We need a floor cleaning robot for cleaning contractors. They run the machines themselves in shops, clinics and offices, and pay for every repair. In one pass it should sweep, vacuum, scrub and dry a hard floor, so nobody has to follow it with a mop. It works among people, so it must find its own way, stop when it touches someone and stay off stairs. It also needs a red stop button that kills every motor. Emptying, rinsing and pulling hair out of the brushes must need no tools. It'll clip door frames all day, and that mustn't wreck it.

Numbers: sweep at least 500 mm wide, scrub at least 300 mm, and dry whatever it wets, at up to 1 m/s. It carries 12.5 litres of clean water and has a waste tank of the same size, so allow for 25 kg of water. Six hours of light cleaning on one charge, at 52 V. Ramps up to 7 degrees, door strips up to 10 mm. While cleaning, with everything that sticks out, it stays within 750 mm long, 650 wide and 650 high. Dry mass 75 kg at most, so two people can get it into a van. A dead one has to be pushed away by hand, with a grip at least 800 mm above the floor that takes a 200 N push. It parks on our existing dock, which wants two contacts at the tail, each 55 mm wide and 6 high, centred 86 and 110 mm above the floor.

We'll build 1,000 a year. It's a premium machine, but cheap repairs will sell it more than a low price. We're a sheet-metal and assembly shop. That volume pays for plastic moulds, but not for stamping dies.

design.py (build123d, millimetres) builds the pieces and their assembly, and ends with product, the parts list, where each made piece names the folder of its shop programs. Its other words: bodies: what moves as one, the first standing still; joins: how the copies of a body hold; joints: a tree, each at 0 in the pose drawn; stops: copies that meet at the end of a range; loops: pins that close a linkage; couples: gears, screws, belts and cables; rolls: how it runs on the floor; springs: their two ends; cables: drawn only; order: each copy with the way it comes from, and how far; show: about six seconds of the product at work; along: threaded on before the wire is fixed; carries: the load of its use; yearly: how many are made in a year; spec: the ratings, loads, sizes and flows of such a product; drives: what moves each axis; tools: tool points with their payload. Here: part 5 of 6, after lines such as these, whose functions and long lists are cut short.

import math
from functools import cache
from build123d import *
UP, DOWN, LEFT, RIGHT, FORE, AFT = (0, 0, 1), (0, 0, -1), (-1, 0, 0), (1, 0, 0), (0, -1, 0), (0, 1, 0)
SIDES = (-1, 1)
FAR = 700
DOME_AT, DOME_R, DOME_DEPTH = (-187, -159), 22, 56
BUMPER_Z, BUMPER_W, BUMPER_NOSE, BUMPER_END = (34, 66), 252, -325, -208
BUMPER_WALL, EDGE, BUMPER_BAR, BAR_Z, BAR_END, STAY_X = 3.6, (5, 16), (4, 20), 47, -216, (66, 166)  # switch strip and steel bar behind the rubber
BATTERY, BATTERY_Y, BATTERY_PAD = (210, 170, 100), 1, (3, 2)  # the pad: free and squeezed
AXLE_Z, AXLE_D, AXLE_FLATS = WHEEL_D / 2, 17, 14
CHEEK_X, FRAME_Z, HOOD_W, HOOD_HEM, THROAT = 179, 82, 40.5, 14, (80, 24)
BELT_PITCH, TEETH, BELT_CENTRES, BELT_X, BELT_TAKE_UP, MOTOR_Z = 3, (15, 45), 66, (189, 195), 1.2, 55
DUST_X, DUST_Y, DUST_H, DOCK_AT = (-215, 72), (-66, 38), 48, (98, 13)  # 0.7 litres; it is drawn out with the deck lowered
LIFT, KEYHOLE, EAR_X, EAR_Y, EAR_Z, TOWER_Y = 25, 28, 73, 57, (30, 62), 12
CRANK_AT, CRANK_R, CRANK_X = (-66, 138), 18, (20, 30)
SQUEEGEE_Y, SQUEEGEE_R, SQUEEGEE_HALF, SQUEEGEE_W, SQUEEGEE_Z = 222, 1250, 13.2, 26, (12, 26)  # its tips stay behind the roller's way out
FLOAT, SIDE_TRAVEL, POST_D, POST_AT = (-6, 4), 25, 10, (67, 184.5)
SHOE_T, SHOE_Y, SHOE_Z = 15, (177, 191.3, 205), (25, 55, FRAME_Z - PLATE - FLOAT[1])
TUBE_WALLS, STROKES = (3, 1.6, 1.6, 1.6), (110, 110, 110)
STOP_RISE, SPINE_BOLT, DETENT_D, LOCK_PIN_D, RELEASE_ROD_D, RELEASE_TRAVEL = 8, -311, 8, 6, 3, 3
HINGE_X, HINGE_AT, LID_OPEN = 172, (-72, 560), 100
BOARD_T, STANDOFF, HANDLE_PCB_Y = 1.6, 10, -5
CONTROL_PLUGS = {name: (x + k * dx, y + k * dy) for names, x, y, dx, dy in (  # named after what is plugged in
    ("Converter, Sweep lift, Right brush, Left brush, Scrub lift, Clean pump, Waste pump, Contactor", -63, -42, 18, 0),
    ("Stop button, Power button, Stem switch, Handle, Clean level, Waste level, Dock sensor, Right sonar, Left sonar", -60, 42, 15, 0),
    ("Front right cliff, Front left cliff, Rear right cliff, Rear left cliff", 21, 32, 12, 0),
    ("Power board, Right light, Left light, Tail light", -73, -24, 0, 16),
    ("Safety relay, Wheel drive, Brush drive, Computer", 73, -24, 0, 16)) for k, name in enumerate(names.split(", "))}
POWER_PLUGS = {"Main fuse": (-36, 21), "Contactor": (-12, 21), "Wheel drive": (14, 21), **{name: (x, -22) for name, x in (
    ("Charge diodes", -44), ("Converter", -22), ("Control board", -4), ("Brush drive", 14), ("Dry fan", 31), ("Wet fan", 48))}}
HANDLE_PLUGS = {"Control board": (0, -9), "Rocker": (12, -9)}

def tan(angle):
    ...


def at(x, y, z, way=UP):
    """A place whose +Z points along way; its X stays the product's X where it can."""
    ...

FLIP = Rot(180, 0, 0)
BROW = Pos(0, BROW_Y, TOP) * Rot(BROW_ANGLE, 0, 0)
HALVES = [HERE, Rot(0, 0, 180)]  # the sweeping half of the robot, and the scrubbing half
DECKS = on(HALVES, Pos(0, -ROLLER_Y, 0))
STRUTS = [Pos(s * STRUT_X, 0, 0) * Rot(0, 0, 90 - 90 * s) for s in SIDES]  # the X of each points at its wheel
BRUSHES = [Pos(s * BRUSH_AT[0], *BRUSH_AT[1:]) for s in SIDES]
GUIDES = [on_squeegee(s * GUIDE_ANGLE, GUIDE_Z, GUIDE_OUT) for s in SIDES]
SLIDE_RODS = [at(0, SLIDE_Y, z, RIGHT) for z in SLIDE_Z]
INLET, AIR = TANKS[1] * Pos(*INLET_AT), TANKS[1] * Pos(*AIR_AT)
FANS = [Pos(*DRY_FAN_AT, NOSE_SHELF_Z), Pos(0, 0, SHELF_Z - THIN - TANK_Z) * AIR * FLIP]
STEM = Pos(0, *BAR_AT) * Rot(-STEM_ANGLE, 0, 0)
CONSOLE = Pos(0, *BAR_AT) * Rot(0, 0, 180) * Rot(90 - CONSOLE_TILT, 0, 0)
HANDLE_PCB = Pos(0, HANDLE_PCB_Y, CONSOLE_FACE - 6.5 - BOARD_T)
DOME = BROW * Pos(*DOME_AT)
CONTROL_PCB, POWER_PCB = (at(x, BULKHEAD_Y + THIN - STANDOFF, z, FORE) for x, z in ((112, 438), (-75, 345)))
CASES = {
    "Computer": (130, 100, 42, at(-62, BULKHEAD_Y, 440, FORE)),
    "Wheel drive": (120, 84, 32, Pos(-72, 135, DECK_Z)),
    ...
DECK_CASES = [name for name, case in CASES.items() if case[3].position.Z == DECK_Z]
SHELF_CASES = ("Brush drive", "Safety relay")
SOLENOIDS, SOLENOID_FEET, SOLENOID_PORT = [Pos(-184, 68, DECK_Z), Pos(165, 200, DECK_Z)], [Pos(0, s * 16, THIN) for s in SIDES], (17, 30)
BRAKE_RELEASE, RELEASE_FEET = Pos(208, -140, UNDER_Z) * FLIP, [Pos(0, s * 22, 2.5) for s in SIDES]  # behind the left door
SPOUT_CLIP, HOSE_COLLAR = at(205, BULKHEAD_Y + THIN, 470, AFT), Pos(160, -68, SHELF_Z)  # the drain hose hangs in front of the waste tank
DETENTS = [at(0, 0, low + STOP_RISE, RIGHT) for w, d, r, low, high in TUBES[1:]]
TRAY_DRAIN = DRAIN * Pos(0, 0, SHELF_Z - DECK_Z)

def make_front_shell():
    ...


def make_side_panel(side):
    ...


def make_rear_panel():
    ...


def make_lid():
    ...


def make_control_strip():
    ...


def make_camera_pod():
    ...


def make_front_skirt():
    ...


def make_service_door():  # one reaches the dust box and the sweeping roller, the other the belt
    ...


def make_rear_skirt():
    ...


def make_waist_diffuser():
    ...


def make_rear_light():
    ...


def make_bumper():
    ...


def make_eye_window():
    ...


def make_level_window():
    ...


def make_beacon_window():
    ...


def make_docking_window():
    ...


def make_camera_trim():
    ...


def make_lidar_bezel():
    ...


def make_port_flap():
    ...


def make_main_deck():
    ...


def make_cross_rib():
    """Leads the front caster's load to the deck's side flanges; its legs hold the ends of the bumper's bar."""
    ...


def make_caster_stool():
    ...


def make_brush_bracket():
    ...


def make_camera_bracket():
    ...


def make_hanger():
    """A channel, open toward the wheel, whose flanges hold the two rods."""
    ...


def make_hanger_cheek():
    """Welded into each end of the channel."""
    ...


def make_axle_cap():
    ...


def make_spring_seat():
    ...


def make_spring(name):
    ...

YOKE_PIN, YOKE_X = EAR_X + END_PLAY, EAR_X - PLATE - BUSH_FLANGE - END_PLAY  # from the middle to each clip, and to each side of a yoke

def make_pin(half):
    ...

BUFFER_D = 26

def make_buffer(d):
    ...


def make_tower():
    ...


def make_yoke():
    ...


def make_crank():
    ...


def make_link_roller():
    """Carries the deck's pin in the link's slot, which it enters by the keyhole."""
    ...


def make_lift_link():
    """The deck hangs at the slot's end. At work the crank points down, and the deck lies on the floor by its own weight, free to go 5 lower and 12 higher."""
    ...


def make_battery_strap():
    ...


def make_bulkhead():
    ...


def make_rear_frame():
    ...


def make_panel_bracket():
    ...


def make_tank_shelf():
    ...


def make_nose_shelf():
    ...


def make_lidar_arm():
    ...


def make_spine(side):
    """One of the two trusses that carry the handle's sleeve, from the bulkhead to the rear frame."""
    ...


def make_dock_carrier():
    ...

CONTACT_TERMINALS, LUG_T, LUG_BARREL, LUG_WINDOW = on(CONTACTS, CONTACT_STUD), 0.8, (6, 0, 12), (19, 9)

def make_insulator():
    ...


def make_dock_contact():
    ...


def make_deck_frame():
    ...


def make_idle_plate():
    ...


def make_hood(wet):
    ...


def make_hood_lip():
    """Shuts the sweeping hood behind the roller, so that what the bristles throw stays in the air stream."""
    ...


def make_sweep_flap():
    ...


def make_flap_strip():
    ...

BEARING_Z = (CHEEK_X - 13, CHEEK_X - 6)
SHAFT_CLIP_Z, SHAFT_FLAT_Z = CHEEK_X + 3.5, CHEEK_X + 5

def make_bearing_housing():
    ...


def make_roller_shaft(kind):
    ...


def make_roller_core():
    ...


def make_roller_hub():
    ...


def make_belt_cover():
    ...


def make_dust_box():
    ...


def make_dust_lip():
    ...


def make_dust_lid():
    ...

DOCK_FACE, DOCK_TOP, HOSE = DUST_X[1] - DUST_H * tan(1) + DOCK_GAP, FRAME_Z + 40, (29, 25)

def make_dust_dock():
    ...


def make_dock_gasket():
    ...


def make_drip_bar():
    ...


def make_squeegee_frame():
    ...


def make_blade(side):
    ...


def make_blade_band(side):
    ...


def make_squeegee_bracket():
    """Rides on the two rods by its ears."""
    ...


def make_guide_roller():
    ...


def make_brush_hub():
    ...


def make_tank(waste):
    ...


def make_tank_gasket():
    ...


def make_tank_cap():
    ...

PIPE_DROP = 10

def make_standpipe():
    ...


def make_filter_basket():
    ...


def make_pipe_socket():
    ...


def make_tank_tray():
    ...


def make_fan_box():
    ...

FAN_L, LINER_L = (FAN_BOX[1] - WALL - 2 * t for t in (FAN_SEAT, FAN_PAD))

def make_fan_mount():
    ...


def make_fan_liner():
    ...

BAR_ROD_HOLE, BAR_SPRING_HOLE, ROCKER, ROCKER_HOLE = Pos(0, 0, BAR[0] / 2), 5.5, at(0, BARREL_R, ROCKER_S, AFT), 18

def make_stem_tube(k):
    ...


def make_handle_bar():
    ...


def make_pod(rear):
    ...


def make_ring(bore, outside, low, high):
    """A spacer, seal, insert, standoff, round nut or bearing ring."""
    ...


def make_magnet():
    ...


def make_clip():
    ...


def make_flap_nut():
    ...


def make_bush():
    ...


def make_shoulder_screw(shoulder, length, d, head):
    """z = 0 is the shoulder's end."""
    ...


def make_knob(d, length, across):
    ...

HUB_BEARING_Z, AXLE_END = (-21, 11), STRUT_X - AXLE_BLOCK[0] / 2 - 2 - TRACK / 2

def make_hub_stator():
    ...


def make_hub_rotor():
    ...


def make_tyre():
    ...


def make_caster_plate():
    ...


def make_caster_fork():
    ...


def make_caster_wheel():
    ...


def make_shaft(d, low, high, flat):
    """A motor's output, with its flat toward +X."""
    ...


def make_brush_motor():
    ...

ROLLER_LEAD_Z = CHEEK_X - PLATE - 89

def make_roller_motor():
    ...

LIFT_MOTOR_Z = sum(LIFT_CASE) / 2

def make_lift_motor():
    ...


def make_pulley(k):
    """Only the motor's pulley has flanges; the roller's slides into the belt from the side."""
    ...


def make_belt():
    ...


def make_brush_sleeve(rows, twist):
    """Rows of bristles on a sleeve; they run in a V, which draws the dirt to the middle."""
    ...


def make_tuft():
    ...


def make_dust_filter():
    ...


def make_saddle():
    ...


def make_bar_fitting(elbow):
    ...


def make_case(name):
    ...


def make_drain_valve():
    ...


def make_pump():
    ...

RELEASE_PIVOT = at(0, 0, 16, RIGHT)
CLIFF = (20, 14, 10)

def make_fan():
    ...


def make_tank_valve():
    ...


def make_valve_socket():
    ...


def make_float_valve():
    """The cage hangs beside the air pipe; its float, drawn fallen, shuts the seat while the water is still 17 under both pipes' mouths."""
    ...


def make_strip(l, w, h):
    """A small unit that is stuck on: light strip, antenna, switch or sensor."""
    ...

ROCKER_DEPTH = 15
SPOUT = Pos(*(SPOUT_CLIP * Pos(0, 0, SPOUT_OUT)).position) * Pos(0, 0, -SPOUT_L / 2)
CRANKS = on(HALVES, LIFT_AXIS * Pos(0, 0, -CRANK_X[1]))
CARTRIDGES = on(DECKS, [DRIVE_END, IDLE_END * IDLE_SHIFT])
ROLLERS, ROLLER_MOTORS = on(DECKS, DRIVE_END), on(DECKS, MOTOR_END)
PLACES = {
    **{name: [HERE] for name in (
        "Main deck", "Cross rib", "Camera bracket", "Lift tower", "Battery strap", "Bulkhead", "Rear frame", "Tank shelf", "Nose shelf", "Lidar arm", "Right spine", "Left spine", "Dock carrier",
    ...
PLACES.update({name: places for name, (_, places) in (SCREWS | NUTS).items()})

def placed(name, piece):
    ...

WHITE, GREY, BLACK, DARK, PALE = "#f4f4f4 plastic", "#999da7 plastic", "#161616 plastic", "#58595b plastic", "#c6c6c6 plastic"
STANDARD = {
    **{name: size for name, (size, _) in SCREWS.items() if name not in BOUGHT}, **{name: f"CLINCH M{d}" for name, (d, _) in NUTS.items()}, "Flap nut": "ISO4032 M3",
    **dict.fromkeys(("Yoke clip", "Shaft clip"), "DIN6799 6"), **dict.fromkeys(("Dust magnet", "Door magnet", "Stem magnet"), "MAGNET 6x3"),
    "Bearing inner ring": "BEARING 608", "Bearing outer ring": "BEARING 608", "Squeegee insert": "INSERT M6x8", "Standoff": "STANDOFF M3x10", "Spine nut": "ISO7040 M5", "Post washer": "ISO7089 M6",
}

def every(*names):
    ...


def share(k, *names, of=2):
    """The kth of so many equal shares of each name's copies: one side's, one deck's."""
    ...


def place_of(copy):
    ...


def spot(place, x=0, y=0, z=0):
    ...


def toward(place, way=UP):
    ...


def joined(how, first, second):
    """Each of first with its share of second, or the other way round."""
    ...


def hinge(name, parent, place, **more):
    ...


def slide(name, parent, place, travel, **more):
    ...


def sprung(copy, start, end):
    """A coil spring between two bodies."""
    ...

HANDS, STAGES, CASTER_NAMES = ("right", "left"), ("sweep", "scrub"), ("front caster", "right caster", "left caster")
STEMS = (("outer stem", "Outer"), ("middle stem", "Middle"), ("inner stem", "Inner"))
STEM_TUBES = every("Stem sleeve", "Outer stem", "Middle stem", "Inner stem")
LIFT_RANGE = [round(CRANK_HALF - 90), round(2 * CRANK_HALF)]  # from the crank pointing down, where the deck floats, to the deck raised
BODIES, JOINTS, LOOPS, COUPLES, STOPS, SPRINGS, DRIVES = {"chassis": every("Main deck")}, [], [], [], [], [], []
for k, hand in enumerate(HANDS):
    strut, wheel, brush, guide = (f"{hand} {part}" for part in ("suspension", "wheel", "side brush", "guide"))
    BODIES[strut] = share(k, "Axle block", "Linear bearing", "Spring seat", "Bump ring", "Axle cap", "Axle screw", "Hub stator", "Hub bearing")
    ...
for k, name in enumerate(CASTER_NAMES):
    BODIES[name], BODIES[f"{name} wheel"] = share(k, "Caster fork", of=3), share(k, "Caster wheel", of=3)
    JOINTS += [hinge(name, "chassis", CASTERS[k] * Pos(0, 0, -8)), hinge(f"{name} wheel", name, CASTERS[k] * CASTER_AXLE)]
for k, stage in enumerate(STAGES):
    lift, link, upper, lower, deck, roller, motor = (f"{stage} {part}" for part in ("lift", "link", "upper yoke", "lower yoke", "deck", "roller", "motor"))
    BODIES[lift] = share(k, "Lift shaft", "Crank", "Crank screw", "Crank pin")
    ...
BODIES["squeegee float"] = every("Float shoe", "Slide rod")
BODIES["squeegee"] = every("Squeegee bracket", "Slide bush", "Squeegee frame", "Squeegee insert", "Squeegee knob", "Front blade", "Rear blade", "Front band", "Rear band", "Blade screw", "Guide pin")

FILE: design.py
JOINTS += [slide("squeegee float", "scrub deck", Pos(0, POST_AT[1], SHOE_Z[1]), FLOAT, after={"scrub lift": LIFT_RANGE[1]}), slide("squeegee", "squeegee float", SLIDE_RODS[0], (-SIDE_TRAVEL, SIDE_TRAVEL)),
           *(hinge(f"{hand} guide", "squeegee", GUIDES[k]) for k, hand in enumerate(HANDS))]
STOPS += [{"joint": "squeegee float", "at": end, "between": ["Float shoe-1", other]} for end, other in zip(FLOAT, ("Post washer-1", "Deck frame-2"))]
STOPS += [{"joint": "squeegee", "at": s * SIDE_TRAVEL, "between": ["Squeegee bracket-1", shoe]} for s, shoe in zip(SIDES, every("Float shoe"))]
SPRINGS += [sprung(copy, "squeegee float", "scrub deck") for copy in every("Float spring")] + [sprung(copy, "squeegee", "squeegee float") for copy in every("Centring spring")]
BODIES["brake release"] = every("Release lever")
JOINTS.append(hinge("brake release", "chassis", BRAKE_RELEASE * RELEASE_PIVOT, range=[0, 45], holds_by=["Release base-1", "Release lever-1"]))
for k, (name, size) in enumerate(STEMS):
    BODIES[name] = every(f"{size} stem", f"{size} plug", f"{size} detent") + share(k, "Stem stop", "Stop nut", of=3)
    # The plug's drag holds any length; at full length the lock's pins spring out and bear over 3 kN. They move inside the bought lock and have no joint
    JOINTS.append({"name": name, "type": "slide", "on": STEMS[k - 1][0] if k else "chassis", "moves": name, "at": spot(STEM, z=-100), "axis": toward(STEM), "range": [0, STROKES[k]], "holds_by": [f"{size} plug-1", STEM_TUBES[k]]})
    STOPS += [{"joint": name, "at": end, "between": [f"Stem stop-{k + 1}", STEM_TUBES[k]]} for end in (0, STROKES[k])]
BODIES["outer stem"] += every("Stem magnet", "Outer tappet", "Outer liner")
BODIES["middle stem"] += every("Middle tappet", "Middle liner")
BODIES["handle release"] = every("Release button", "Release rod")
JOINTS.append(slide("handle release", "inner stem", STEM * FLIP, (0, RELEASE_TRAVEL)))
SPRINGS.append(sprung("Release spring-1", "inner stem", "handle release"))
STOPS += [{"joint": "handle release", "at": end, "between": ["Release button-1", other]} for end, other in ((0, "Pod front-1"), (RELEASE_TRAVEL, "Inner stem-1"))]
BODIES["inner stem"] += every("Handle bar", "Grip", "Pod front", "Pod rear", "Pod front screw", "Pod rear screw", "Cable bush", "Rocker", "Console", "Keypad", "Handle board", "Handle board screw")
BODIES["lid"] = every("Lid", "Hinge arm", "Lid screw")
JOINTS.append(hinge("lid", "chassis", at(0, *HINGE_AT, RIGHT), range=[0, LID_OPEN], holds_by=["Hinge base-1", "Hinge arm-1"]))

CLINCHED = {
    "Caster stool": ["Caster nut"], "Hanger": ["Hanger nut"], "Lift tower": ["Tower nut"], "Deck frame": ["Thumb nut"], "Main deck": ["Skirt nut", "Foot nut"], "Tank shelf": ["Shelf nut"],
    "Bulkhead": ["Bulkhead nut", "Front spine nut"], "Rear frame": ["Rear frame nut", "Rear spine nut"], "Panel bracket": ["Tail nut"], "Nose shelf": ["Nose shelf nut"],
    "Camera bracket": ["Low camera nut"], "Dock carrier": ["Carrier nut"]}
JOINS = [join for how, pairs in {
    "weld": [("Main deck", "Cross rib"), ("Main deck", "Caster stool"), ("Main deck", "Brush bracket"), ("Main deck", "Camera bracket"), ("Hanger", "Hanger cheek"),
             ("Main deck", "Bumper stay"), ("Cross rib", "Bumper stay"), ("Bumper bar", "Bumper stay"), ("Bumper bar", "Cross rib"), ("Inner stem", "Handle bar"), ("Waste tank", "Standpipe")],
    "press": [("Yoke", "Yoke bush"), ("Squeegee bracket", "Slide bush"), *(([shoe], "Slide rod") for shoe in every("Float shoe")),
              (every("Clean tank", "Waste tank"), "Well nut"), ("Waste tank", "Relief valve"), ("Exhaust hood", "Hood bush"), ("Bearing housing", "Bearing outer ring"),
              ("Bearing housing", "Shaft seal"), ("Squeegee frame", "Squeegee insert"), ("Bulkhead", "Standoff"), ("Dust box", "Dust lid"), (every("Roller hub")[1::2], "Idle shaft"), ("Drip bar", "Bar elbow"),
              ("Drip bar", "Bar plug"), (every("Clean tank", "Waste tank"), "Tank gasket"), ("Tank gasket", "Tank cap"), ("Handle bar", "Cable bush"),
              *((sheet, nut) for sheet, nuts in CLINCHED.items() for nut in nuts), (STEM_TUBES[1:], "Stop nut"),
              (["Standpipe-2"], "Float valve"), (["Tank shelf-1", "Tank shelf-1", "Nose shelf-1"], "Pipe socket"), ("Handle bar", "Grip"),
              ("Main deck", every("Grommet")[:-1]), ("Bulkhead", every("Grommet")[-1:]), ("Main deck", "Drain valve"),
              ("Stem sleeve", "Stem collar"), ("Front skirt", "Sonar"), ("Rear skirt", "Port flap"), *((f"{size} {part}", f"{size} plug") for _, size in STEMS for part in ("stem", "detent"))],
    "glue": [("Axle block", "Linear bearing"), ("Hanger", "Buffer"), ("Release button", "Release rod"),
             ("Front shell", "Display"), ("Front shell", "Eye window"), ("Front shell", "Lidar bezel"), ("Front shell", "Antenna"), (every("Right panel", "Left panel"), "Level window"),
             ("Rear panel", "Camera pod"), ("Front skirt", "Bumper"), ("Bumper bar", "Safety edge"), ("Front skirt", "Camera trim"), ("Rear skirt", "Dock sensor"), ("Dock sensor", "Beacon window"),
             ("Dock sensor", "Docking window"), ("Rear skirt", "Rear light"), ("Rear light", "Tail light"), ("Waist diffuser", "Waist light"), ("Waist diffuser", "Speaker"), ("Service door", "Door magnet"), ("Dust box", "Dust magnet"),
             ("Dust box", "Dust lip"), ("Dust dock", "Dock gasket"), ("Roller core", "Roller hub"), ("Roller core", every("Sweep brush", "Scrub brush")), ("Rear frame", "Level sensor"),
             ("Stem sleeve", "Stem switch"), ("Outer stem", "Stem magnet"), ("Pod rear", "Console"), ("Console", "Keypad"), ("Fan", "Fan mount"), ("Sweep hood", "Hood lip"), ("Battery strap", "Battery pad"),
             ("Bumper bar", every("Cliff sensor")[:2]), ("Rear skirt", every("Cliff sensor")[2:]), (["Fan box-2"], "Fan seal"), ("Front shell", "Strip gasket"),
             (STEM_TUBES[:3], every("Sleeve liner", "Outer liner", "Middle liner"))],
    "snap": [("Pod rear", "Rocker")],
    "clamp": [("Drip bar", "Saddle"), ("Drain spout", "Spout clip")],
    "magnet": [("Main deck", "Door magnet"), (["Deck frame-1"], "Dust magnet")],
    "rests": [("Axle block", "Spring seat"), ("Tank tray", "Clean tank"), ("Tank tray", "Waste tank"), (["Standpipe-1"], "Filter basket"), ("Lift link", "Link roller")],
}.items() for pair in pairs for join in joined(how, *pair)] + joined("glue", "Brush hub", "Tuft") + joined("press", "Brush shaft", "Hair guard")


# Order of assembly
def put(copies, way=UP, travel=450):
    return {"put": every(copies) if isinstance(copies, str) else copies, "from": list(way), "travel": travel}


def led(copies, *moves):
    return {"put": every(copies) if isinstance(copies, str) else copies, "path": [list(move) for move in moves]}


def times(length, way):
    return [length * v for v in way]


def own(copies, way=UP, travel=None):
    """Copies that each come in along an axis of their own, such as screws."""
    ways = {}
    for copy in every(copies) if isinstance(copies, str) else copies:
        ways.setdefault(tuple(toward(place_of(copy), way)), []).append(copy)
    return [put(same, way, travel or (25 if same[0].rpartition("-")[0] in STANDARD else 450)) for way, same in ways.items()]


def bench(name, first, *steps):
    """What is built aside."""
    return {"group": name, "steps": [{"put": every(first) if isinstance(first, str) else first}, *(s for step in steps for s in (step if isinstance(step, list) else [step]))]}


def built(name, way=UP, **more):
    return put([f"@{name}"], way, **more)


def nuts(sheet, k=0):
    """Presses the nuts into the kth copy of a sheet."""
    return own(share(k, *CLINCHED[sheet], of=len(PLACES[sheet])), travel=8)


def with_nuts(sheet, way):
    """Each copy of a sheet gets its nuts aside, and then goes in."""
    return [step for k, copy in enumerate(every(sheet)) for step in (bench(f"{copy} with nuts", [copy], nuts(sheet, k)), built(f"{copy} with nuts", way))]


def pinned(pins, kind):
    numbers = [int(pin.rpartition("-")[2]) for pin in pins]
    return own(pins) + own([f"{kind} clip-{2 * n - j}" for n in numbers for j in (1, 0)], LEFT)


def cartridge(j):
    shaft = f"{('Drive', 'Idle')[j % 2]} shaft-{j // 2 + 1}"
    bearings = [put([f"Bearing inner ring-{n}", f"Bearing outer ring-{n}"], toward(CARTRIDGES[j], DOWN)) for n in (2 * j + 2, 2 * j + 1)]
    return bench(f"cartridge {j + 1}", [f"Bearing housing-{j + 1}"], bearings, own([f"Shaft seal-{j + 1}"], DOWN), own([shaft], DOWN), own([f"Shaft spacer-{j + 1}"]), own([f"Shaft clip-{j + 1}"], LEFT))


SQUEEGEE_SLIDE = bench("squeegee slide", "Squeegee bracket", own("Slide bush"), own("Slide rod"), own("Centring spring"), [put([shoe], (s, 0, 0)) for s, shoe in zip(SIDES, every("Float shoe"))])


def cleaning_deck(k):
    stage, out, back = STAGES[k], toward(ROLLERS[k]), toward(ROLLERS[k], DOWN)
    if k == 0:
        extras = [*own("Sweep flap"), *own("Flap strip"), *own("Flap screw"), *own("Flap nut", travel=8), put("Hood lip", DOWN), bench("dock", "Dust dock", put("Dock gasket", LEFT)), built("dock"), *own("Dock screw"),
                  bench("dust box", "Dust box", put("Dust magnet", DOWN), put("Dust lip"), put("Dust filter"), put("Dust lid")), built("dust box")]
    else:
        extras = [bench("drip bar", "Drip bar", own("Bar elbow"), own("Bar plug")), built("drip bar"), put("Saddle"), *own("Saddle screw"),
                  put("Float post", DOWN), *own(share(0, "Post screw")), put("Float spring", DOWN), SQUEEGEE_SLIDE, built("squeegee slide", DOWN), *own("Post washer"), *own(share(1, "Post screw"))]
    return bench(
        f"{stage} deck", share(k, "Deck frame"), nuts("Deck frame", k), put(f"{stage.title()} hood", DOWN), own(share(k, "Hood screw")),
        cartridge(2 * k), built(f"cartridge {2 * k + 1}", out), own(share(2 * k, "Housing screw", of=4)),
        led(share(k, "Roller motor", "Motor shaft"), times(25, back), times(120, DOWN)), own(share(k, "Roller motor screw")), extras,
        own(share(k, "Motor pulley")), own(share(k, "Motor pulley screw")),
        {"put": share(k, "Belt"), "in_place": "wound"},  # the endless belt is hung slack over the motor's pulley; then the roller's pulley slides into it
        own(share(k, "Roller pulley")), own(share(k, "Roller pulley screw")),
        put(share(k, "Belt cover"), out), own(share(k, "Cover screw")),
        bench(f"{stage} roller", share(k, "Roller core"), own(share(k, "Roller hub")), put(f"{stage.title()} brush", out)), built(f"{stage} roller", back),
        bench(f"idle end {k + 1}", share(k, "Idle plate"), cartridge(2 * k + 1), built(f"cartridge {2 * k + 2}", back), own(share(2 * k + 1, "Housing screw", of=4))),
        built(f"idle end {k + 1}", back), own(share(k, "Thumb screw")))


def lift_drive(k):
    inward = toward(CRANKS[k])
    return [bench(f"lift drive {k + 1}", share(k, "Lift motor", "Lift shaft"), put(share(k, "Crank"), inward), own(share(k, "Crank screw")), put(share(k, "Lift link"), inward), own(share(k, "Crank pin")),
                  led(share(k, "Link roller"), times(KEYHOLE, toward(PLACES["Lift link"][k], LEFT)), times(20, inward))),
            built(f"lift drive {k + 1}", toward(HALVES[k], FORE)), *own(share(k, "Lift motor screw"))]


def yoke(j):
    return [bench(f"yoke {j + 1}", [f"Yoke-{j + 1}"], own(share(j, "Yoke bush", of=4))), built(f"yoke {j + 1}", DOWN), *pinned([f"Yoke pin-{j + 1}"], "Yoke")]


def wheel_unit(k):
    out = toward(STRUTS[k], RIGHT)
    axle = bench(f"axle {k + 1}", share(k, "Axle block"), put(share(k, "Linear bearing"), DOWN), put(share(k, "Spring seat")), put(share(k, "Hub stator", "Hub rotor", "Tyre", "Hub bearing"), DOWN),
                 put(share(k, "Axle cap"), DOWN), own(share(k, "Axle screw")), put(share(k, "Bump ring")), put(share(k, "Wheel spring")))
    return [bench(f"wheel unit {k + 1}", share(k, "Hanger"), put(share(k, "Hanger cheek"), out), nuts("Hanger", k), put(share(k, "Buffer"), out), axle, built(f"axle {k + 1}", out),
                  put(share(k, "Guide rod")), own(share(k, "Rod screw"))),
            built(f"wheel unit {k + 1}", DOWN)]


def side_brush(k):
    return [bench(f"side brush {k + 1}", share(k, "Brush hub"), own(share(k, "Tuft"))), *own(share(k, "Hair guard"), DOWN), built(f"side brush {k + 1}", toward(BRUSHES[k], DOWN)), *own(share(k, "Brush screw"))]


def fan(k):
    out = toward(FANS[k], DOWN)
    near, far = share(k, "Fan mount")
    return [bench(f"fan {k + 1}", share(k, "Fan box"), put([far], out), put(share(k, "Fan liner"), out), put(share(k, "Fan"), out), put([near], out), own("Fan seal") if k else []), built(f"fan {k + 1}", toward(FANS[k])), *own(share(k, "Fan screw"))]


def tank(k):
    inside = [put("Standpipe"), {**put("Float valve"), "turn": {"at": spot(AIR), "axis": list(UP), "angle": -90}}, put("Filter basket"), put("Relief valve")] if k else []
    return [bench(f"tank {k + 1}", ("Clean tank", "Waste tank")[k], inside, put(share(k, "Tank valve"), DOWN), led(share(k, "Valve nut"), times(30, UP), times(20, RIGHT), times(300, UP)),
                  put(share(k, "Well nut")), put(share(k, "Tank strap")), own(share(k, "Tank strap screw")), put(share(k, "Tank gasket")), put(share(k, "Tank cap"))), built(f"tank {k + 1}")]


def side_panel(k):
    out = (SIDES[k], 0, 0)
    return [bench(f"side {k + 1}", f"{HANDS[k].title()} panel", own(share(k, "Level window"))), built(f"side {k + 1}", out), *own(share(k, "Side screw")), *own(share(k, "Flank screw"))]


STEM_UP, STEM_DOWN, STEM_REAR, STEM_FRONT = (toward(STEM, way) for way in (UP, DOWN, AFT, FORE))


def stem_foot(k):
    size = STEMS[k][1]
    return [led([f"Stop nut-{k + 1}"], times(3, STEM_FRONT), times(40, STEM_DOWN)), put(f"{size} plug", STEM_DOWN), put(f"{size} detent", RIGHT), *([put(f"{size} tappet", STEM_UP), put(f"{size} liner", STEM_UP)] if k < 2 else [])]


INNER_STEM = bench(
    "inner stem", "Inner stem", put("Handle bar", RIGHT), own("Cable bush"), stem_foot(2), put("Release rod", STEM_UP), put("Release spring", STEM_UP), put("Release button", STEM_UP), put("Pod front", STEM_FRONT), own("Pod front screw"), put("Pod rear", STEM_REAR), own("Pod rear screw"), own("Rocker"),
    bench("console", "Console", own("Keypad", DOWN), own("Handle board", DOWN), own("Handle board screw")), built("console", toward(CONSOLE)), own("Grip"))
STEM_SET = bench(
    "stems", "Outer stem", put("Stem magnet", STEM_DOWN), stem_foot(0),
    bench("inner stems", "Middle stem", stem_foot(1), INNER_STEM, built("inner stem", STEM_UP), own(["Stem stop-3"])), built("inner stems", STEM_UP), own(["Stem stop-2"]))
HANDLE = bench("handle", "Stem sleeve", put("Sleeve liner", STEM_UP), put("Stem collar", STEM_UP), STEM_SET, built("stems", STEM_UP), own(["Stem stop-1"]))
ORDER = bench(
    "robot", "Main deck", nuts("Main deck"), with_nuts("Caster stool", DOWN), put("Cross rib", DOWN), put("Brush bracket", DOWN), with_nuts("Camera bracket", DOWN), put("Bumper stay", DOWN), put("Bumper bar", FORE),
    put(every("Grommet")[:-1]), put("Drain valve"), put(every("Release base", "Release lever"), DOWN), own("Release screw"),
    [put(share(k, "Caster plate", "Caster fork", "Caster wheel", of=3), DOWN) for k in range(3)], own("Caster screw"),
    [led(share(k, "Brush motor", "Brush shaft"), times(42, UP), times(120, FORE)) for k in (0, 1)], own("Brush motor screw"), own("Low camera"), own("Low camera screw"),
    bench("cleaning unit", "Lift tower", nuts("Lift tower"), lift_drive(0), lift_drive(1), *(yoke(j) for j in (1, 3, 0, 2)),
          cleaning_deck(0), built("sweep deck", FORE), pinned(share(2, "Yoke pin", of=4), "Yoke"), cleaning_deck(1), built("scrub deck", AFT), pinned(share(3, "Yoke pin", of=4), "Yoke")),
    built("cleaning unit", DOWN), own("Tower screw"), wheel_unit(0), wheel_unit(1), own("Hanger screw"),
    bench("squeegee", "Squeegee frame", put("Squeegee insert"), put("Front blade", FORE), put("Front band", FORE), put("Rear blade", AFT), put("Rear band", AFT), own("Blade screw"), put("Guide roller"), own("Guide pin")),
    built("squeegee", DOWN), led("Squeegee knob", times(14, UP), times(150, AFT)), side_brush(0), side_brush(1),
    put("Safety edge", FORE), put(share(0, "Cliff sensor"), DOWN),
    bench("front skirt", "Front skirt", own("Sonar"), own("Camera trim"), put("Bumper", FORE)), built("front skirt", FORE), put("Waist lidar"), own("Waist lidar screw"),
    bench("rear skirt", "Rear skirt", own("Dock sensor"), own(share(1, "Cliff sensor")), own("Beacon window"), own("Docking window"), own("Port flap")), built("rear skirt"), own("Skirt screw"),
    bench("waist", "Waist diffuser", own("Waist light"), put("Speaker")), led(["@waist"], times(3, FORE), times(100, UP)), own("Waist screw"),
    bench("dock contacts", "Dock carrier", nuts("Dock carrier"), bench("contacts", "Insulator", put("Dock contact", AFT), own("Contact screw"), own("Contact lug"), own("Lug washer"), own("Lug screw")), built("contacts", AFT), own("Insulator screw"), own("Charge socket"), own("Port screw")),
    led(["@dock contacts"], times(8, FORE), times(170, DOWN)), own("Carrier screw", travel=170),
    put("Battery"), bench("strap", "Battery strap", put("Battery pad", DOWN)), built("strap"), own("Strap screw"), put(every(*DECK_CASES, "Pump", "Solenoid valve")), own("Deck unit screw"),
    bench("rear frame", "Rear frame", nuts("Rear frame"), own("Level sensor"), with_nuts("Panel bracket", AFT), own("Panel bracket screw")), built("rear frame"), own("Rear frame screw"),
    bench("shelf", "Tank shelf", nuts("Tank shelf"), put("Valve socket"), put("Socket nut", DOWN), put("Tank tray"), own("Tray screw"), put(every("Pipe socket")[:2]), fan(1)),
    led(["@shelf"], times(2, UP), times(8, FORE), times(420, UP)),
    bench("bulkhead", "Bulkhead", nuts("Bulkhead"), own("Standoff", DOWN), own(every("Grommet")[-1:]), own("Spout clip"), own("Clip screw")), built("bulkhead"), own("Bulkhead screw", travel=420), own("Shelf screw"),
    put(every("Right spine", "Left spine")), own("Spine screw"),
    own("Control board"), own("Power board"), own("Board screw"), own("Computer"), own("Computer screw"),
    bench("nose shelf", "Nose shelf", nuts("Nose shelf"), own("Front camera"), own("Front camera screw"), put(["Pipe socket-3"], DOWN), fan(0), put("Exhaust filter", DOWN), own("Exhaust filter screw"),
          bench("exhaust", "Exhaust hood", own("Hood bush")), built("exhaust"), own("Exhaust hood screw")),
    built("nose shelf", FORE), led("Nose shelf screw", times(45, AFT), times(300, UP)), put(every(*SHELF_CASES)), own("Brush drive screw"),
    bench("lidar", "Lidar arm", own("Dome lidar"), own("Dome screw")), built("lidar", FORE), own("Lidar arm screw"),
    side_panel(0), side_panel(1), bench("rear light", "Rear light", own("Tail light")), built("rear light", AFT),
    bench("rear panel", "Rear panel", own("Rear camera"), own("Rear camera screw"), own("Camera pod")), led(["@rear panel"], times(4, UP), times(200, AFT)), own("Tail screw"),
    put("Spine spacer"), HANDLE, built("handle", STEM_UP), led("Stem switch", times(30, STEM_FRONT), times(300, UP)), own("Spine bolt", travel=70), own("Spine nut"), led("Drain spout", times(60, DOWN), times(50, AFT), times(250, UP)), tank(0), tank(1),
    bench("lid", "Lid", [put(share(k, "Hinge base", "Hinge arm"), DOWN) for k in (0, 1)], own("Lid screw")), built("lid"), own("Hinge screw"),
    bench("front shell", "Front shell", own("Antenna"), own("Display"), put("Strip gasket"),
          bench("strip", "Control strip", put(every("Stop button", "Top camera", "Power button")), put("Panel nut", DOWN)), built("strip"), own("Strip screw")),
    built("front shell", toward(BROW)), own("Front shell screw"), own("Eye window"), own("Lidar bezel"),
    *([bench(f"door {k + 1}", share(k, "Service door"), own(share(k, "Door magnet"))), built(f"door {k + 1}", (s, 0, 0))] for k, s in enumerate(SIDES)))["steps"]


# Cables and hoses
# The two suction hoses are stretch hoses with cuffs, the tubes have ear clamps on their barbs, and the loom is tied to the sheets; none of these is drawn
def lead(d, *route, finish="black rubber"):
    """A cable through points, rounded at each corner. A body's name holds for the points after it.
    "y-132 z120 x" runs square to these coordinates in turn, a bare letter to that of the next point."""
    body, stations = "chassis", []
    for k, item in enumerate(route):
        if not isinstance(item, str):
            stations.append((body, Vector(*item)))
        elif item in BODIES:
            body = item
        else:
            goal = next(point for point in route[k:] if not isinstance(point, str))
            for move in item.split():
                point, axis = list(stations[-1][1]), "xyz".index(move[0])
                point[axis] = float(move[1:] or goal[axis])
                stations.append((body, Vector(*point)))
    ways = [(b - a).normalized() for (_, a), (_, b) in zip(stations, stations[1:])]
    through, r = [(*stations[0], ways[0])], 3.15 * d
    for (body, corner), come, go in zip(stations[1:], ways, ways[1:]):
        half = come.get_angle(go) / 2
        crown = corner + (go - come).normalized() * (r / math.cos(math.radians(half)) - r)
        through += [(body, corner - come * r * tan(half), come), (body, crown, (come + go).normalized()), (body, corner + go * r * tan(half), go)]
    return {"d": d, "finish": finish, "through": [[body, list(point), list(way)] for body, point, way in [*through, (*stations[-1], ways[-1])]]}


def control(plug, x=0):
    return spot(CONTROL_PCB * Pos(*CONTROL_PLUGS[plug]), x, 0, BOARD_T)


def power(plug, y=0):
    return spot(POWER_PCB * Pos(*POWER_PLUGS[plug]), 0, y, BOARD_T)


def socket(case, x):
    _, w, h, place = CASES[case]
    return spot(place, x, 8 - w / 2, h - 7)


def on_copy(copy, x=0, y=0, z=0):
    return spot(place_of(copy), x, y, z)


def solenoid(k, side):
    return spot(SOLENOIDS[k], side * SOLENOID_PORT[0], 0, SOLENOID_PORT[1])


HANDLE_LEAD_D, COIL_R, COIL_TURNS = 2.5, 9, (5, 7, 6)  # turns under the outer, the middle and the inner lock
STEM_BARS = [(SPINE_BOLT, 5), *((lock.position.Z, DETENT_D) for lock in DETENTS)]  # the bolt and the locks that cross the stem's bore: place and diameter


def coil(k):
    """The turns of the handle's coiled cable that give the stroke of stem k. They lie between its lock and the next bar down, and pass both at the front."""
    bottom, top = (z - s * (d + HANDLE_LEAD_D) / 2 for s, (z, d) in zip(SIDES, STEM_BARS[k:]))
    corners = ((COIL_R, -COIL_R), (COIL_R, COIL_R), (-COIL_R, COIL_R), (-COIL_R, -COIL_R)) * COIL_TURNS[k]
    return [STEMS[k - 1][0] if k else "chassis", *(spot(STEM, x, y, top + (bottom - top) * n / (len(corners) - 1)) for n, (x, y) in enumerate(corners))]

# Rails
# BAT, 52 V (58.8 V full), 30 A: battery, main fuse, power board. From it, behind a fuse each: the converter (7.5 A fuse), which the power button switches on,
#     and 10 A of charge (15 A fuse) from the dock or the socket, through diodes that keep the bare contacts dead.
# BUS, 52 V, behind the contactor: wheel drive (2 x 15 A peak: both hub motors with their Hall sensors, encoders and brakes), brush drive (10 A fuse: both roller motors
#     with their Hall sensors), dry and wet fan (7.5 A fuse each, speed from the control board).
#     The wheel drive's chopper burns braking energy in its resistor from 62 V, so the bus stays under the units' 72 V with a full battery or an open contactor.
# 24 V, 6 A: converter to control board. Behind its relay: two H-bridges (2 A: lift motors with their end switches) and four MOSFETs, each with a resettable fuse
#     (side brushes, with current sensing; pumps, each with its solenoid valve, which shuts the line whenever the pump has no current).
#     Before the relay: the contactor's coil, the safety relay with the safety edge, and three LED strips.
# 5 V and 3.3 V, 1 A, made on the control board: sonars, level sensors, docking sensor, four cliff sensors, stem switch, power button, and the handle board with its rocker.
# 12 V, 6 A: converter to computer, which feeds display, both lidars, four cameras and speaker, and carries the antennas.
# The stop button's first contact and the safety relay's, in series, drop the contactor and the relay, and so every motor, and the brakes close; the controller reads their second contacts.
#     A pressed edge and a broken edge lead both open the safety relay. The lever behind the left door frees both brakes without current. CAN joins control board, computer and both drives.
POWER_LEAD, DATA_LEAD, SIGNAL_LEAD, WATER_TUBE = "#b3261e plastic", "#2b57b8 plastic", "#77797c plastic", "#d8dee2 plastic"
CABLES = [
    lead(31, "sweep deck", spot(DECKS[0], *DOCK_AT, DOCK_TOP + 16), spot(DECKS[0], *DOCK_AT, 180), "chassis", spot(FANS[0], z=-30), spot(FANS[0], z=10), finish=DARK),  # dust box to the dry fan
    lead(31, "squeegee", (0, SQUEEGEE_Y, SQUEEGEE_Z[1] + 32), (0, SQUEEGEE_Y, 103), "chassis", spot(INLET, z=-64), spot(INLET, z=-PIPE_DROP), finish=DARK),  # squeegee to the waste tank
    lead(7, spot(TRAY_DRAIN, z=-14), on_copy("Drain valve-1", z=12), finish=WATER_TUBE),  # tray's drain
    lead(1, "inner stem", spot(STEM * ROCKER, 2, 5, -ROCKER_DEPTH - 5), spot(STEM, 8, 1.4, -20), spot(STEM, 8, 1.4, -7), spot(STEM, 1.4, 8, 0), spot(STEM, 1.4, 19, 0),
         spot(CONSOLE * HANDLE_PCB, *HANDLE_PLUGS["Rocker"], -8), spot(CONSOLE * HANDLE_PCB, *HANDLE_PLUGS["Rocker"])),  # rocker
    lead(7, on_copy("Valve socket-1", z=-30), "z220 x-120 z268 y x", on_copy("Pump-1", 30, -11, 55), finish=WATER_TUBE),  # clean tank to its pump
    lead(7, on_copy("Pump-1", 30, 11, 55), "z248 y124 x-144 y x", solenoid(0, -1), finish=WATER_TUBE),  # pump to its solenoid valve
    lead(7, "scrub deck", on_copy("Bar elbow-1", 0, 14, 5), "z124", "chassis", "x-40", (12, 164, 124), "z240 x y", solenoid(0, 1), finish=WATER_TUBE),  # solenoid valve to the drip bar
    lead(7, on_copy("Valve socket-2", z=-30), "z220 y180 z268 x y", on_copy("Pump-2", 30, -11, 55), finish=WATER_TUBE),  # waste tank to its pump
    lead(7, on_copy("Pump-2", 30, 11, 55), "z248 x-20 y x", solenoid(1, -1), finish=WATER_TUBE),  # waste pump to its solenoid valve
    lead(7, solenoid(1, 1), "z248 x228 y x", spot(HOSE_COLLAR, z=226), (110, -58, 500), "z316", (62, -68, 316), "z460", (135, -83, 460), "z330 x", spot(SPOUT), finish=WATER_TUBE),  # drain hose: a metre of it lifts out, to a bucket or a sink
    lead(2.5, on_copy("Pump-1", -28, 0, 41), "z224 x-160 y120 x y", on_copy("Solenoid valve-1", z=46)),  # clean water's solenoid, beside its pump
    lead(2.5, on_copy("Pump-2", -28, 0, 41), "z256 y x", on_copy("Solenoid valve-2", z=46)),  # waste water's solenoid, beside its pump
    lead(3.5, "right suspension", on_copy("Hub stator-1", 0, -3, AXLE_END), "x-93", "chassis", "y-88 z112 y-64 x-68 y-92 x z", on_copy("Release base-1", -7, -16, 16), finish=SIGNAL_LEAD),  # right brake's Bowden cable
    lead(3.5, "left suspension", on_copy("Hub stator-2", 0, -3, AXLE_END), "x93", "chassis", "y-88 z x", on_copy("Release base-1", 7, -16, 16), finish=SIGNAL_LEAD),  # left brake's Bowden cable
    lead(2.5, on_copy("Release base-1", -11, 0, 12), "x172 y x108 z228 x", socket("Wheel drive", 28), finish=SIGNAL_LEAD),  # the lever's switch disables the wheel drive
    lead(4, socket("Wheel drive", -28), "z208 y180 x-64 y x", socket("Brake resistor", 0), finish=POWER_LEAD),  # braking resistor
    lead(7, on_copy("Battery-1", -BATTERY[0] / 2 - 10, -64, 48), "x-140 y-124 x y", socket("Main fuse", -6), finish=POWER_LEAD),  # battery to the main fuse
    lead(7, socket("Main fuse", 6), "z272 y-100 x-64 y-148 z x", power("Main fuse"), finish=POWER_LEAD),  # main fuse to the power board
    lead(7, power("Contactor"), "y-148 z272 x0 y-212 x y", socket("Contactor", -8), finish=POWER_LEAD),  # contactor
    lead(6, power("Wheel drive"), "y-140 z284 x z176 y60 z216 y", socket("Wheel drive", -40), finish=POWER_LEAD),  # wheel drive's supply
    lead(6, "right suspension", on_copy("Hub stator-1", 0, 1.8, AXLE_END), "x-87", "chassis", "y92 z132 y140 x-160 y z216 x", socket("Wheel drive", -15)),  # right hub motor
    lead(6, "left suspension", on_copy("Hub stator-2", 0, 1.8, AXLE_END), "x87", "chassis", "y92 z124 x20 y156 z216 x y", socket("Wheel drive", 15)),  # left hub motor
    lead(5, "sweep deck", on_copy("Roller motor-1", -25, 0, ROLLER_LEAD_Z), "y-240 z116", "chassis", "y-152 x128 z160 x68 z220 x20 y-288 x z324 y", socket("Brush drive", -36)),  # sweeping motor
    lead(5, "scrub deck", on_copy("Roller motor-2", -25, 0, ROLLER_LEAD_Z), "y240 z124", "chassis", "y144 x-208 y104 x-168 z200 x-208 y-68 x-172 y-100 z324 y x", socket("Brush drive", -12)),  # scrubbing motor
    lead(5, power("Converter"), "y-148 z272 x-152 y-100 z176 y z216 x", socket("Converter", -30), finish=POWER_LEAD),  # converter's supply
    lead(5, power("Brush drive"), "y-140 x0 y x", socket("Brush drive", 36), finish=POWER_LEAD),  # brush drive's supply
    lead(3.5, power("Dry fan"), "y-132 z384 y z408 x", on_copy("Fan-1", z=FAN_L - 2)),  # dry fan
    lead(3.5, power("Wet fan"), "y-124 z256 y-100 x132 z144 x y", on_copy("Fan-2", z=FAN_L - 2)),  # wet fan
    lead(5, power("Charge diodes"), "y-124 z288 x-32 z232 x140 z200 y60 x208 y x", socket("Charge diodes", 19), finish=POWER_LEAD),  # charging
    lead(5, socket("Charge diodes", -18), "z200 x z", on_copy("Charge socket-1", z=-18), finish=POWER_LEAD),  # charging socket
    lead(3, socket("Charge diodes", -4), "z192 y288 x112 y268 x z", on_copy("Contact lug-1", *LUG_BARREL), finish=POWER_LEAD),  # dock, plus
    lead(3, socket("Charge diodes", 7), "z192 y308 x48 z y284 x", on_copy("Contact lug-2", *LUG_BARREL)),  # dock, minus
    lead(5, socket("Converter", 0), "z216 y108 x-140 z184 y-100 x-56 z264 y-136 z316 x12 z x", control("Converter"), finish=POWER_LEAD),  # 24 V
    lead(3.5, socket("Converter", 30), "z232 x-236 y-144 z x", socket("Computer", -52), finish=POWER_LEAD),  # 12 V
    lead(5, socket("Computer", -42), "y-152 x z360 y", spot(DOME, z=-DOME_DEPTH - 14), on_copy("Dome lidar-1", z=-DOME_DEPTH), finish=DATA_LEAD),  # dome lidar
    lead(5, socket("Computer", -31), "y x", on_copy("Display-1", z=-26), on_copy("Display-1", z=-13), finish=DATA_LEAD),  # display
    lead(3.5, control("Sweep lift"), "y-140 x180 z220 x128 y-100 z152 x96 y52 z112 x z", on_copy("Lift motor-1", -102, 0, LIFT_MOTOR_Z)),  # sweeper's lift
    lead(3.5, control("Scrub lift"), "y-136 x176 z284 y-100 z180 x136 z156 y-76 z112 x36 y-52 x z", on_copy("Lift motor-2", -102, 0, LIFT_MOTOR_Z)),  # scrubber's lift
    lead(3, control("Right brush"), "y-124 z416 x180 z256 x124 y-144 z180 x80 z152 y-208 z124 x-172 y x", on_copy("Brush motor-1", z=74)),  # right side brush
    lead(3, control("Left brush"), "y-132 z416 x180 z220 x136 z180 y-104 z140 x172 y x", on_copy("Brush motor-2", z=74)),  # left side brush
    lead(3, control("Clean pump"), "y-128 z420 x8 z380 x z220 y", on_copy("Pump-1", -35, 0, 41)),  # clean water pump
    lead(3, control("Waste pump"), "y-116 z288 x236 z240 y188 x y", on_copy("Pump-2", -35, 0, 41)),  # waste pump
    lead(3, control("Contactor"), "y-120 z308 y-100 x y-132 z220 y", socket("Contactor", 8)),  # contactor's coil
    lead(3.5, control("Stop button"), "y-124 z504 y x", on_copy("Stop button-1", z=-38)),  # stop button
    lead(3, control("Power button"), "y-124 z504 y x", on_copy("Power button-1", 4, 0, -38)),  # power button
    lead(2.5, on_copy("Power button-1", -4, 0, -38), "z508 x52 z492 x-232 z228 y x", socket("Converter", 15), finish=SIGNAL_LEAD),  # power button to the converter's enable
    lead(3, control("Power board"), "y-156 x z", power("Control board"), finish=SIGNAL_LEAD),  # fans' speed
    lead(3, control("Wheel drive"), "y-120 x236 z224 y60 x108 y x", socket("Wheel drive", 40), finish=SIGNAL_LEAD),  # CAN to the wheel drive
    lead(3, control("Brush drive"), "y z392 x", socket("Brush drive", 12), finish=SIGNAL_LEAD),  # CAN to the brush drive
    lead(3, control("Computer"), "y-144 x z", socket("Computer", 52), finish=SIGNAL_LEAD),  # CAN to the computer
    lead(HANDLE_LEAD_D, "inner stem", spot(CONSOLE * HANDLE_PCB, *HANDLE_PLUGS["Control board"]), spot(STEM, 0, 19.5, 0), spot(STEM, 0, 8, 0), spot(STEM, 8, 0, -6), spot(STEM, 8, 0, -30), spot(STEM, -COIL_R, -COIL_R, -206),
         *coil(2), *coil(1), *coil(0), spot(STEM, 8, -8, -326), "y-48 z352 y-132 z x", control("Handle")),  # handle
    lead(2.5, control("Stem switch"), "y-116 z508 x28 y68 z x", on_copy("Stem switch-1", z=20), on_copy("Stem switch-1", z=6), finish=SIGNAL_LEAD),  # stem switch
    lead(2.5, control("Clean level"), "y-116 z512 x28 y z536 x", on_copy("Level sensor-1", 0, 105, 3), finish=SIGNAL_LEAD),  # clean tank's level
    lead(2.5, control("Waste level"), "y-116 z516 x232 y x", on_copy("Level sensor-2", 0, 105, 3), finish=SIGNAL_LEAD),  # waste tank's level
    lead(2.5, control("Dock sensor"), "y-124 z424 x232 z236 y280 z212 x z", on_copy("Dock sensor-1", z=8), finish=SIGNAL_LEAD),  # docking sensor
    lead(2.5, control("Right sonar"), "y-128 x180 z248 y-104 x132 z156 y-212 x z", on_copy("Sonar-1", z=-16), finish=SIGNAL_LEAD),  # right sonar
    lead(2.5, control("Left sonar"), "y-124 x196 y-108 z220 y-92 x z116 y-212 z", on_copy("Sonar-2", z=-16), finish=SIGNAL_LEAD),  # left sonar
    lead(3.5, control("Safety relay"), "y-160 x y", socket("Safety relay", 8), finish=SIGNAL_LEAD),  # safety relay
    lead(2.5, socket("Safety relay", -8), "z324 x-104 z224 y-124 x72 y-156 z160 y-208 x204 z x", (BUMPER_W - BUMPER_WALL - EDGE[0] / 2, BAR_END - 6, BAR_Z), finish=SIGNAL_LEAD),  # safety edge
    lead(2.5, control("Front right cliff"), "y-136 x180 z220 y-96 z176 x140 z112 y-208 x z", on_copy("Cliff sensor-1", z=CLIFF[2]), finish=SIGNAL_LEAD),  # front right cliff sensor
    lead(2.5, control("Front left cliff"), "y-132 x188 z220 y-96 x128 z116 y-224 z x", on_copy("Cliff sensor-2", z=CLIFF[2]), finish=SIGNAL_LEAD),  # front left cliff sensor
    lead(2.5, control("Rear right cliff"), "y-124 z432 x232 y-96 z272 y256 x z176 y", on_copy("Cliff sensor-3", 0, CLIFF[1] / 2, CLIFF[2] / 2), finish=SIGNAL_LEAD),  # rear right cliff sensor
    lead(2.5, control("Rear left cliff"), "y-124 x200 y-106 z220 y40 x z160 y", on_copy("Cliff sensor-4", 0, CLIFF[1] / 2, CLIFF[2] / 2), finish=SIGNAL_LEAD),  # rear left cliff sensor
    lead(2.5, control("Right light"), "y-132 x16 z312 x z212 y", on_copy("Waist light-1", 60, 0, 16), on_copy("Waist light-1", 60, 0, 2.5)),  # right waist light
    lead(2.5, control("Left light"), "y-116 x8 z388 x-8 z226 y x", on_copy("Waist light-2", -80, 0, 13), on_copy("Waist light-2", -80, 0, 2.5)),  # left waist light
    lead(2.5, control("Tail light"), "y-116 z508 y-88 z484 x-28 y260 x-56 z432 x z", on_copy("Tail light-1", 30, 0, 2.5)),  # tail light
    lead(3, socket("Computer", 42), "y-148 x24 z508 y x", on_copy("Top camera-1", z=-38), finish=DATA_LEAD),  # top camera
    lead(3.5, socket("Computer", 23), "y-192 x z", on_copy("Front camera-1"), finish=DATA_LEAD),  # front camera
    lead(3, socket("Computer", 5), "y-144 z276 x8 z180 x76 z156 y-208 x z132 y", on_copy("Waist lidar-1"), finish=DATA_LEAD),  # waist lidar
    lead(3.5, socket("Computer", -4), "y-152 z424 x-12 z280 y-116 z184 y-140 x76 z152 y-212 z128 y x", on_copy("Low camera-1", 30, 9, 8), finish=DATA_LEAD),  # low camera
    lead(3.5, socket("Computer", 14), "y-144 z508 y-88 x-72 z480 x-28 y264 z x", on_copy("Rear camera-1"), finish=DATA_LEAD),  # rear camera
    lead(2.5, socket("Computer", 32), "y-148 z276 y-204 z x", on_copy("Speaker-1", 0, 20, 12)),  # speaker
    lead(2, socket("Computer", -22), "y-156 z x", on_copy("Antenna-1", z=1.5), finish=SIGNAL_LEAD),  # right antenna
    lead(2, socket("Computer", -13), "y-196 x y-272 z", on_copy("Antenna-2", z=1.5), finish=SIGNAL_LEAD),  # left antenna
]

if __name__ == "__main__":
    assembly = Compound(children=[
        *placed("Main deck", make_main_deck()),  # Main deck
        *placed("Cross rib", make_cross_rib()),  # Cross rib
        *placed("Camera bracket", make_camera_bracket()),  # Camera bracket
        *placed("Lift tower", make_tower()),  # Lift tower
        *placed("Battery strap", make_battery_strap()),  # Battery strap
        *placed("Bulkhead", make_bulkhead()),  # Bulkhead
        *placed("Rear frame", make_rear_frame()),  # Rear frame
        *placed("Tank shelf", make_tank_shelf()),  # Tank shelf
        *placed("Nose shelf", make_nose_shelf()),  # Nose shelf
        *placed("Lidar arm", make_lidar_arm()),  # Lidar arm
        *placed("Right spine", make_spine(-1)),  # Right spine
        *placed("Left spine", make_spine(1)),  # Left spine
        *placed("Dock carrier", make_dock_carrier()),  # Dock carrier
        *placed("Insulator", make_insulator()),  # Insulator
        *placed("Tank tray", make_tank_tray()),  # Tank tray
        *placed("Front shell", make_front_shell()),  # Front shell
        *placed("Left panel", make_side_panel(1)),  # Left panel
        *placed("Right panel", make_side_panel(-1)),  # Right panel
        *placed("Rear panel", make_rear_panel()),  # Rear panel
        *placed("Lid", make_lid()),  # Lid
        *placed("Front skirt", make_front_skirt()),  # Front skirt
        *placed("Rear skirt", make_rear_skirt()),  # Rear skirt
        *placed("Waist diffuser", make_waist_diffuser()),  # Waist diffuser
        *placed("Rear light", make_rear_light()),  # Rear light
        *placed("Bumper", make_bumper()),  # Bumper
        *placed("Squeegee frame", make_squeegee_frame()),  # Squeegee frame
        *placed("Front blade", make_blade(-1)),  # Front blade
        *placed("Rear blade", make_blade(1)),  # Rear blade
        *placed("Front band", make_blade_band(-1)),  # Front band
        *placed("Rear band", make_blade_band(1)),  # Rear band
        *placed("Squeegee bracket", make_squeegee_bracket()),  # Squeegee bracket
        *placed("Deck frame", make_deck_frame()),  # Deck frame
        *placed("Idle plate", make_idle_plate()),  # Idle plate
        *placed("Sweep hood", make_hood(False)),  # Sweep hood
        *placed("Dust box", make_dust_box()),  # Dust box
        *placed("Dust lid", make_dust_lid()),  # Dust lid
        *placed("Dust dock", make_dust_dock()),  # Dust dock
        *placed("Dust filter", make_dust_filter()),  # Dust filter
        *placed("Hanger", make_hanger()),  # Hanger
        *placed("Hanger cheek", make_hanger_cheek()),  # Hanger cheek
        *placed("Hub stator", make_hub_stator()),  # Hub stator
        *placed("Hub rotor", make_hub_rotor()),  # Hub rotor
        *placed("Tyre", make_tyre()),  # Tyre
        *placed("Caster stool", make_caster_stool()),  # Caster stool
        *placed("Caster plate", make_caster_plate()),  # Caster plate
        *placed("Caster fork", make_caster_fork()),  # Caster fork
        *placed("Brush bracket", make_brush_bracket()),  # Brush bracket
        *placed("Brush motor", make_brush_motor()),  # Brush motor
        *placed("Brush hub", make_brush_hub()),  # Brush hub
        *placed("Hair guard", make_ring(6, 20, -3, -0.1)),  # Hair guard
        *placed("Bearing housing", make_bearing_housing()),  # Bearing housing
        *placed("Shaft seal", make_ring(12, 22, BEARING_Z[0] - 5, BEARING_Z[0])),  # Shaft seal
        *placed("Shaft spacer", make_ring(8.1, 12, CHEEK_X + 1, SHAFT_CLIP_Z)),  # Shaft spacer
        *placed("Stem sleeve", make_stem_tube(0)),  # Stem sleeve
        *placed("Outer stem", make_stem_tube(1)),  # Outer stem
        *placed("Middle stem", make_stem_tube(2)),  # Middle stem
        *placed("Inner stem", make_stem_tube(3)),  # Inner stem
        *placed("Handle bar", make_handle_bar()),  # Handle bar
        *placed("Pod front", make_pod(False)),  # Pod front
        *placed("Pod rear", make_pod(True)),  # Pod rear
        *placed("Computer", make_case("Computer")),  # Computer
        *placed("Wheel drive", make_case("Wheel drive")),  # Wheel drive
        *placed("Brush drive", make_case("Brush drive")),  # Brush drive
        *placed("Converter", make_case("Converter")),  # Converter
        *placed("Contactor", make_case("Contactor")),  # Contactor
        *placed("Main fuse", make_case("Main fuse")),  # Main fuse
        *placed("Charge diodes", make_case("Charge diodes")),  # Charge diodes
        *placed("Service door", make_service_door()),  # Service door
        *placed("Control strip", make_control_strip()),  # Control strip
        *placed("Camera pod", make_camera_pod()),  # Camera pod
        *placed("Eye window", make_eye_window()),  # Eye window
        *placed("Level window", make_level_window()),  # Level window
        *placed("Beacon window", make_beacon_window()),  # Beacon window
        *placed("Docking window", make_docking_window()),  # Docking window
        *placed("Camera trim", make_camera_trim()),  # Camera trim
        *placed("Lidar bezel", make_lidar_bezel()),  # Lidar bezel
        *placed("Port flap", make_port_flap()),  # Port flap
        *placed("Dock contact", make_dock_contact()),  # Dock contact
        *placed("Panel bracket", make_panel_bracket()),  # Panel bracket
        *placed("Caster wheel", make_caster_wheel()),  # Caster wheel
        *placed("Hub bearing", make_ring(AXLE_D, 35, 0, 10)),  # Hub bearing
        *placed("Axle cap", make_axle_cap()),  # Axle cap
        *placed("Wheel spring", make_spring("Wheel spring")),  # Wheel spring
        *placed("Spring seat", make_spring_seat()),  # Spring seat
        *placed("Buffer", make_buffer(BUFFER_D)),  # Buffer
        *placed("Brush shaft", make_shaft(6, -17, 15.9, (-17, -3))),  # Brush shaft
        *placed("Tuft", make_tuft()),  # Tuft
        *placed("Lift motor", make_lift_motor()),  # Lift motor
        *placed("Lift shaft", make_shaft(8, -CRANK_X[1] - 17.9, -CRANK_X[0], (-CRANK_X[1], 0))),  # Lift shaft
        *placed("Crank", make_crank()),  # Crank
        *placed("Crank pin", make_shoulder_screw(6, 4, 5, 10)),  # Crank pin
        *placed("Lift link", make_lift_link()),  # Lift link
        *placed("Link roller", make_link_roller()),  # Link roller
        *placed("Yoke", make_yoke()),  # Yoke
        *placed("Yoke bush", make_bush()),  # Yoke bush
        *placed("Yoke pin", make_pin(YOKE_PIN)),  # Yoke pin
        *placed("Yoke clip", make_clip()),  # Yoke clip
        *placed("Scrub hood", make_hood(True)),  # Scrub hood
        *placed("Sweep flap", make_sweep_flap()),  # Sweep flap
        *placed("Flap strip", make_flap_strip()),  # Flap strip
        *placed("Flap nut", make_flap_nut()),  # Flap nut
        *placed("Hood lip", make_hood_lip()),  # Hood lip
        *placed("Drive shaft", make_roller_shaft("drive")),  # Drive shaft
        *placed("Idle shaft", make_roller_shaft("idle")),  # Idle shaft
        *placed("Bearing inner ring", make_ring(8, 12.5, 0, 7)),  # Bearing inner ring
        *placed("Bearing outer ring", make_ring(13.1, 22, 0, 7)),  # Bearing outer ring
        *placed("Shaft clip", make_clip()),  # Shaft clip
        *placed("Roller core", make_roller_core()),  # Roller core
        *placed("Roller hub", make_roller_hub()),  # Roller hub
        *placed("Sweep brush", make_brush_sleeve(8, 50)),  # Sweep brush
        *placed("Scrub brush", make_brush_sleeve(14, 20)),  # Scrub brush
        *placed("Roller motor", make_roller_motor()),  # Roller motor
        *placed("Motor shaft", make_shaft(5, CHEEK_X - 29.9, BELT_X[1] + 2, (CHEEK_X + 2, FAR))),  # Motor shaft
        *placed("Motor pulley", make_pulley(0)),  # Motor pulley
        *placed("Roller pulley", make_pulley(1)),  # Roller pulley
        *placed("Belt", make_belt()),  # Belt
        *placed("Belt cover", make_belt_cover()),  # Belt cover
        *placed("Dust lip", make_dust_lip()),  # Dust lip
        *placed("Dock gasket", make_dock_gasket()),  # Dock gasket
        *placed("Dust magnet", make_magnet()),  # Dust magnet
        *placed("Door magnet", make_magnet()),  # Door magnet
        *placed("Drip bar", make_drip_bar()),  # Drip bar
        *placed("Saddle", make_saddle()),  # Saddle
        *placed("Bar elbow", make_bar_fitting(True)),  # Bar elbow
        *placed("Bar plug", make_bar_fitting(False)),  # Bar plug
        *placed("Guide roller", make_guide_roller()),  # Guide roller
        *placed("Guide pin", make_shoulder_screw(8, 8, 6, 13)),  # Guide pin
        *placed("Squeegee insert", make_ring(6, 7, -8, 0)),  # Squeegee insert
        *placed("Squeegee knob", make_knob(6, 10, 25)),  # Squeegee knob
        *placed("Thumb screw", make_knob(4, 8, 15)),  # Thumb screw
        *placed("Clean tank", make_tank(False)),  # Clean tank
        *placed("Waste tank", make_tank(True)),  # Waste tank
        *placed("Tank gasket", make_tank_gasket()),  # Tank gasket
        *placed("Tank cap", make_tank_cap()),  # Tank cap
        *placed("Tank valve", make_tank_valve()),  # Tank valve
        *placed("Valve nut", make_ring(16, 22, 0, 5)),  # Valve nut
        *placed("Valve socket", make_valve_socket()),  # Valve socket
        *placed("Socket nut", make_ring(22, 28, -4, 0)),  # Socket nut
        *placed("Standpipe", make_standpipe()),  # Standpipe
        *placed("Filter basket", make_filter_basket()),  # Filter basket
        *placed("Float valve", make_float_valve()),  # Float valve
        *placed("Pipe socket", make_pipe_socket()),  # Pipe socket
        *placed("Level sensor", make_strip(18, 210, 6)),  # Level sensor
        *placed("Fan box", make_fan_box()),  # Fan box
        *placed("Fan", make_fan()),  # Fan
        *placed("Fan liner", make_fan_liner()),  # Fan liner
        *placed("Fan mount", make_fan_mount()),  # Fan mount
        *placed("Pump", make_pump()),  # Pump
        *placed("Drain valve", make_drain_valve()),  # Drain valve
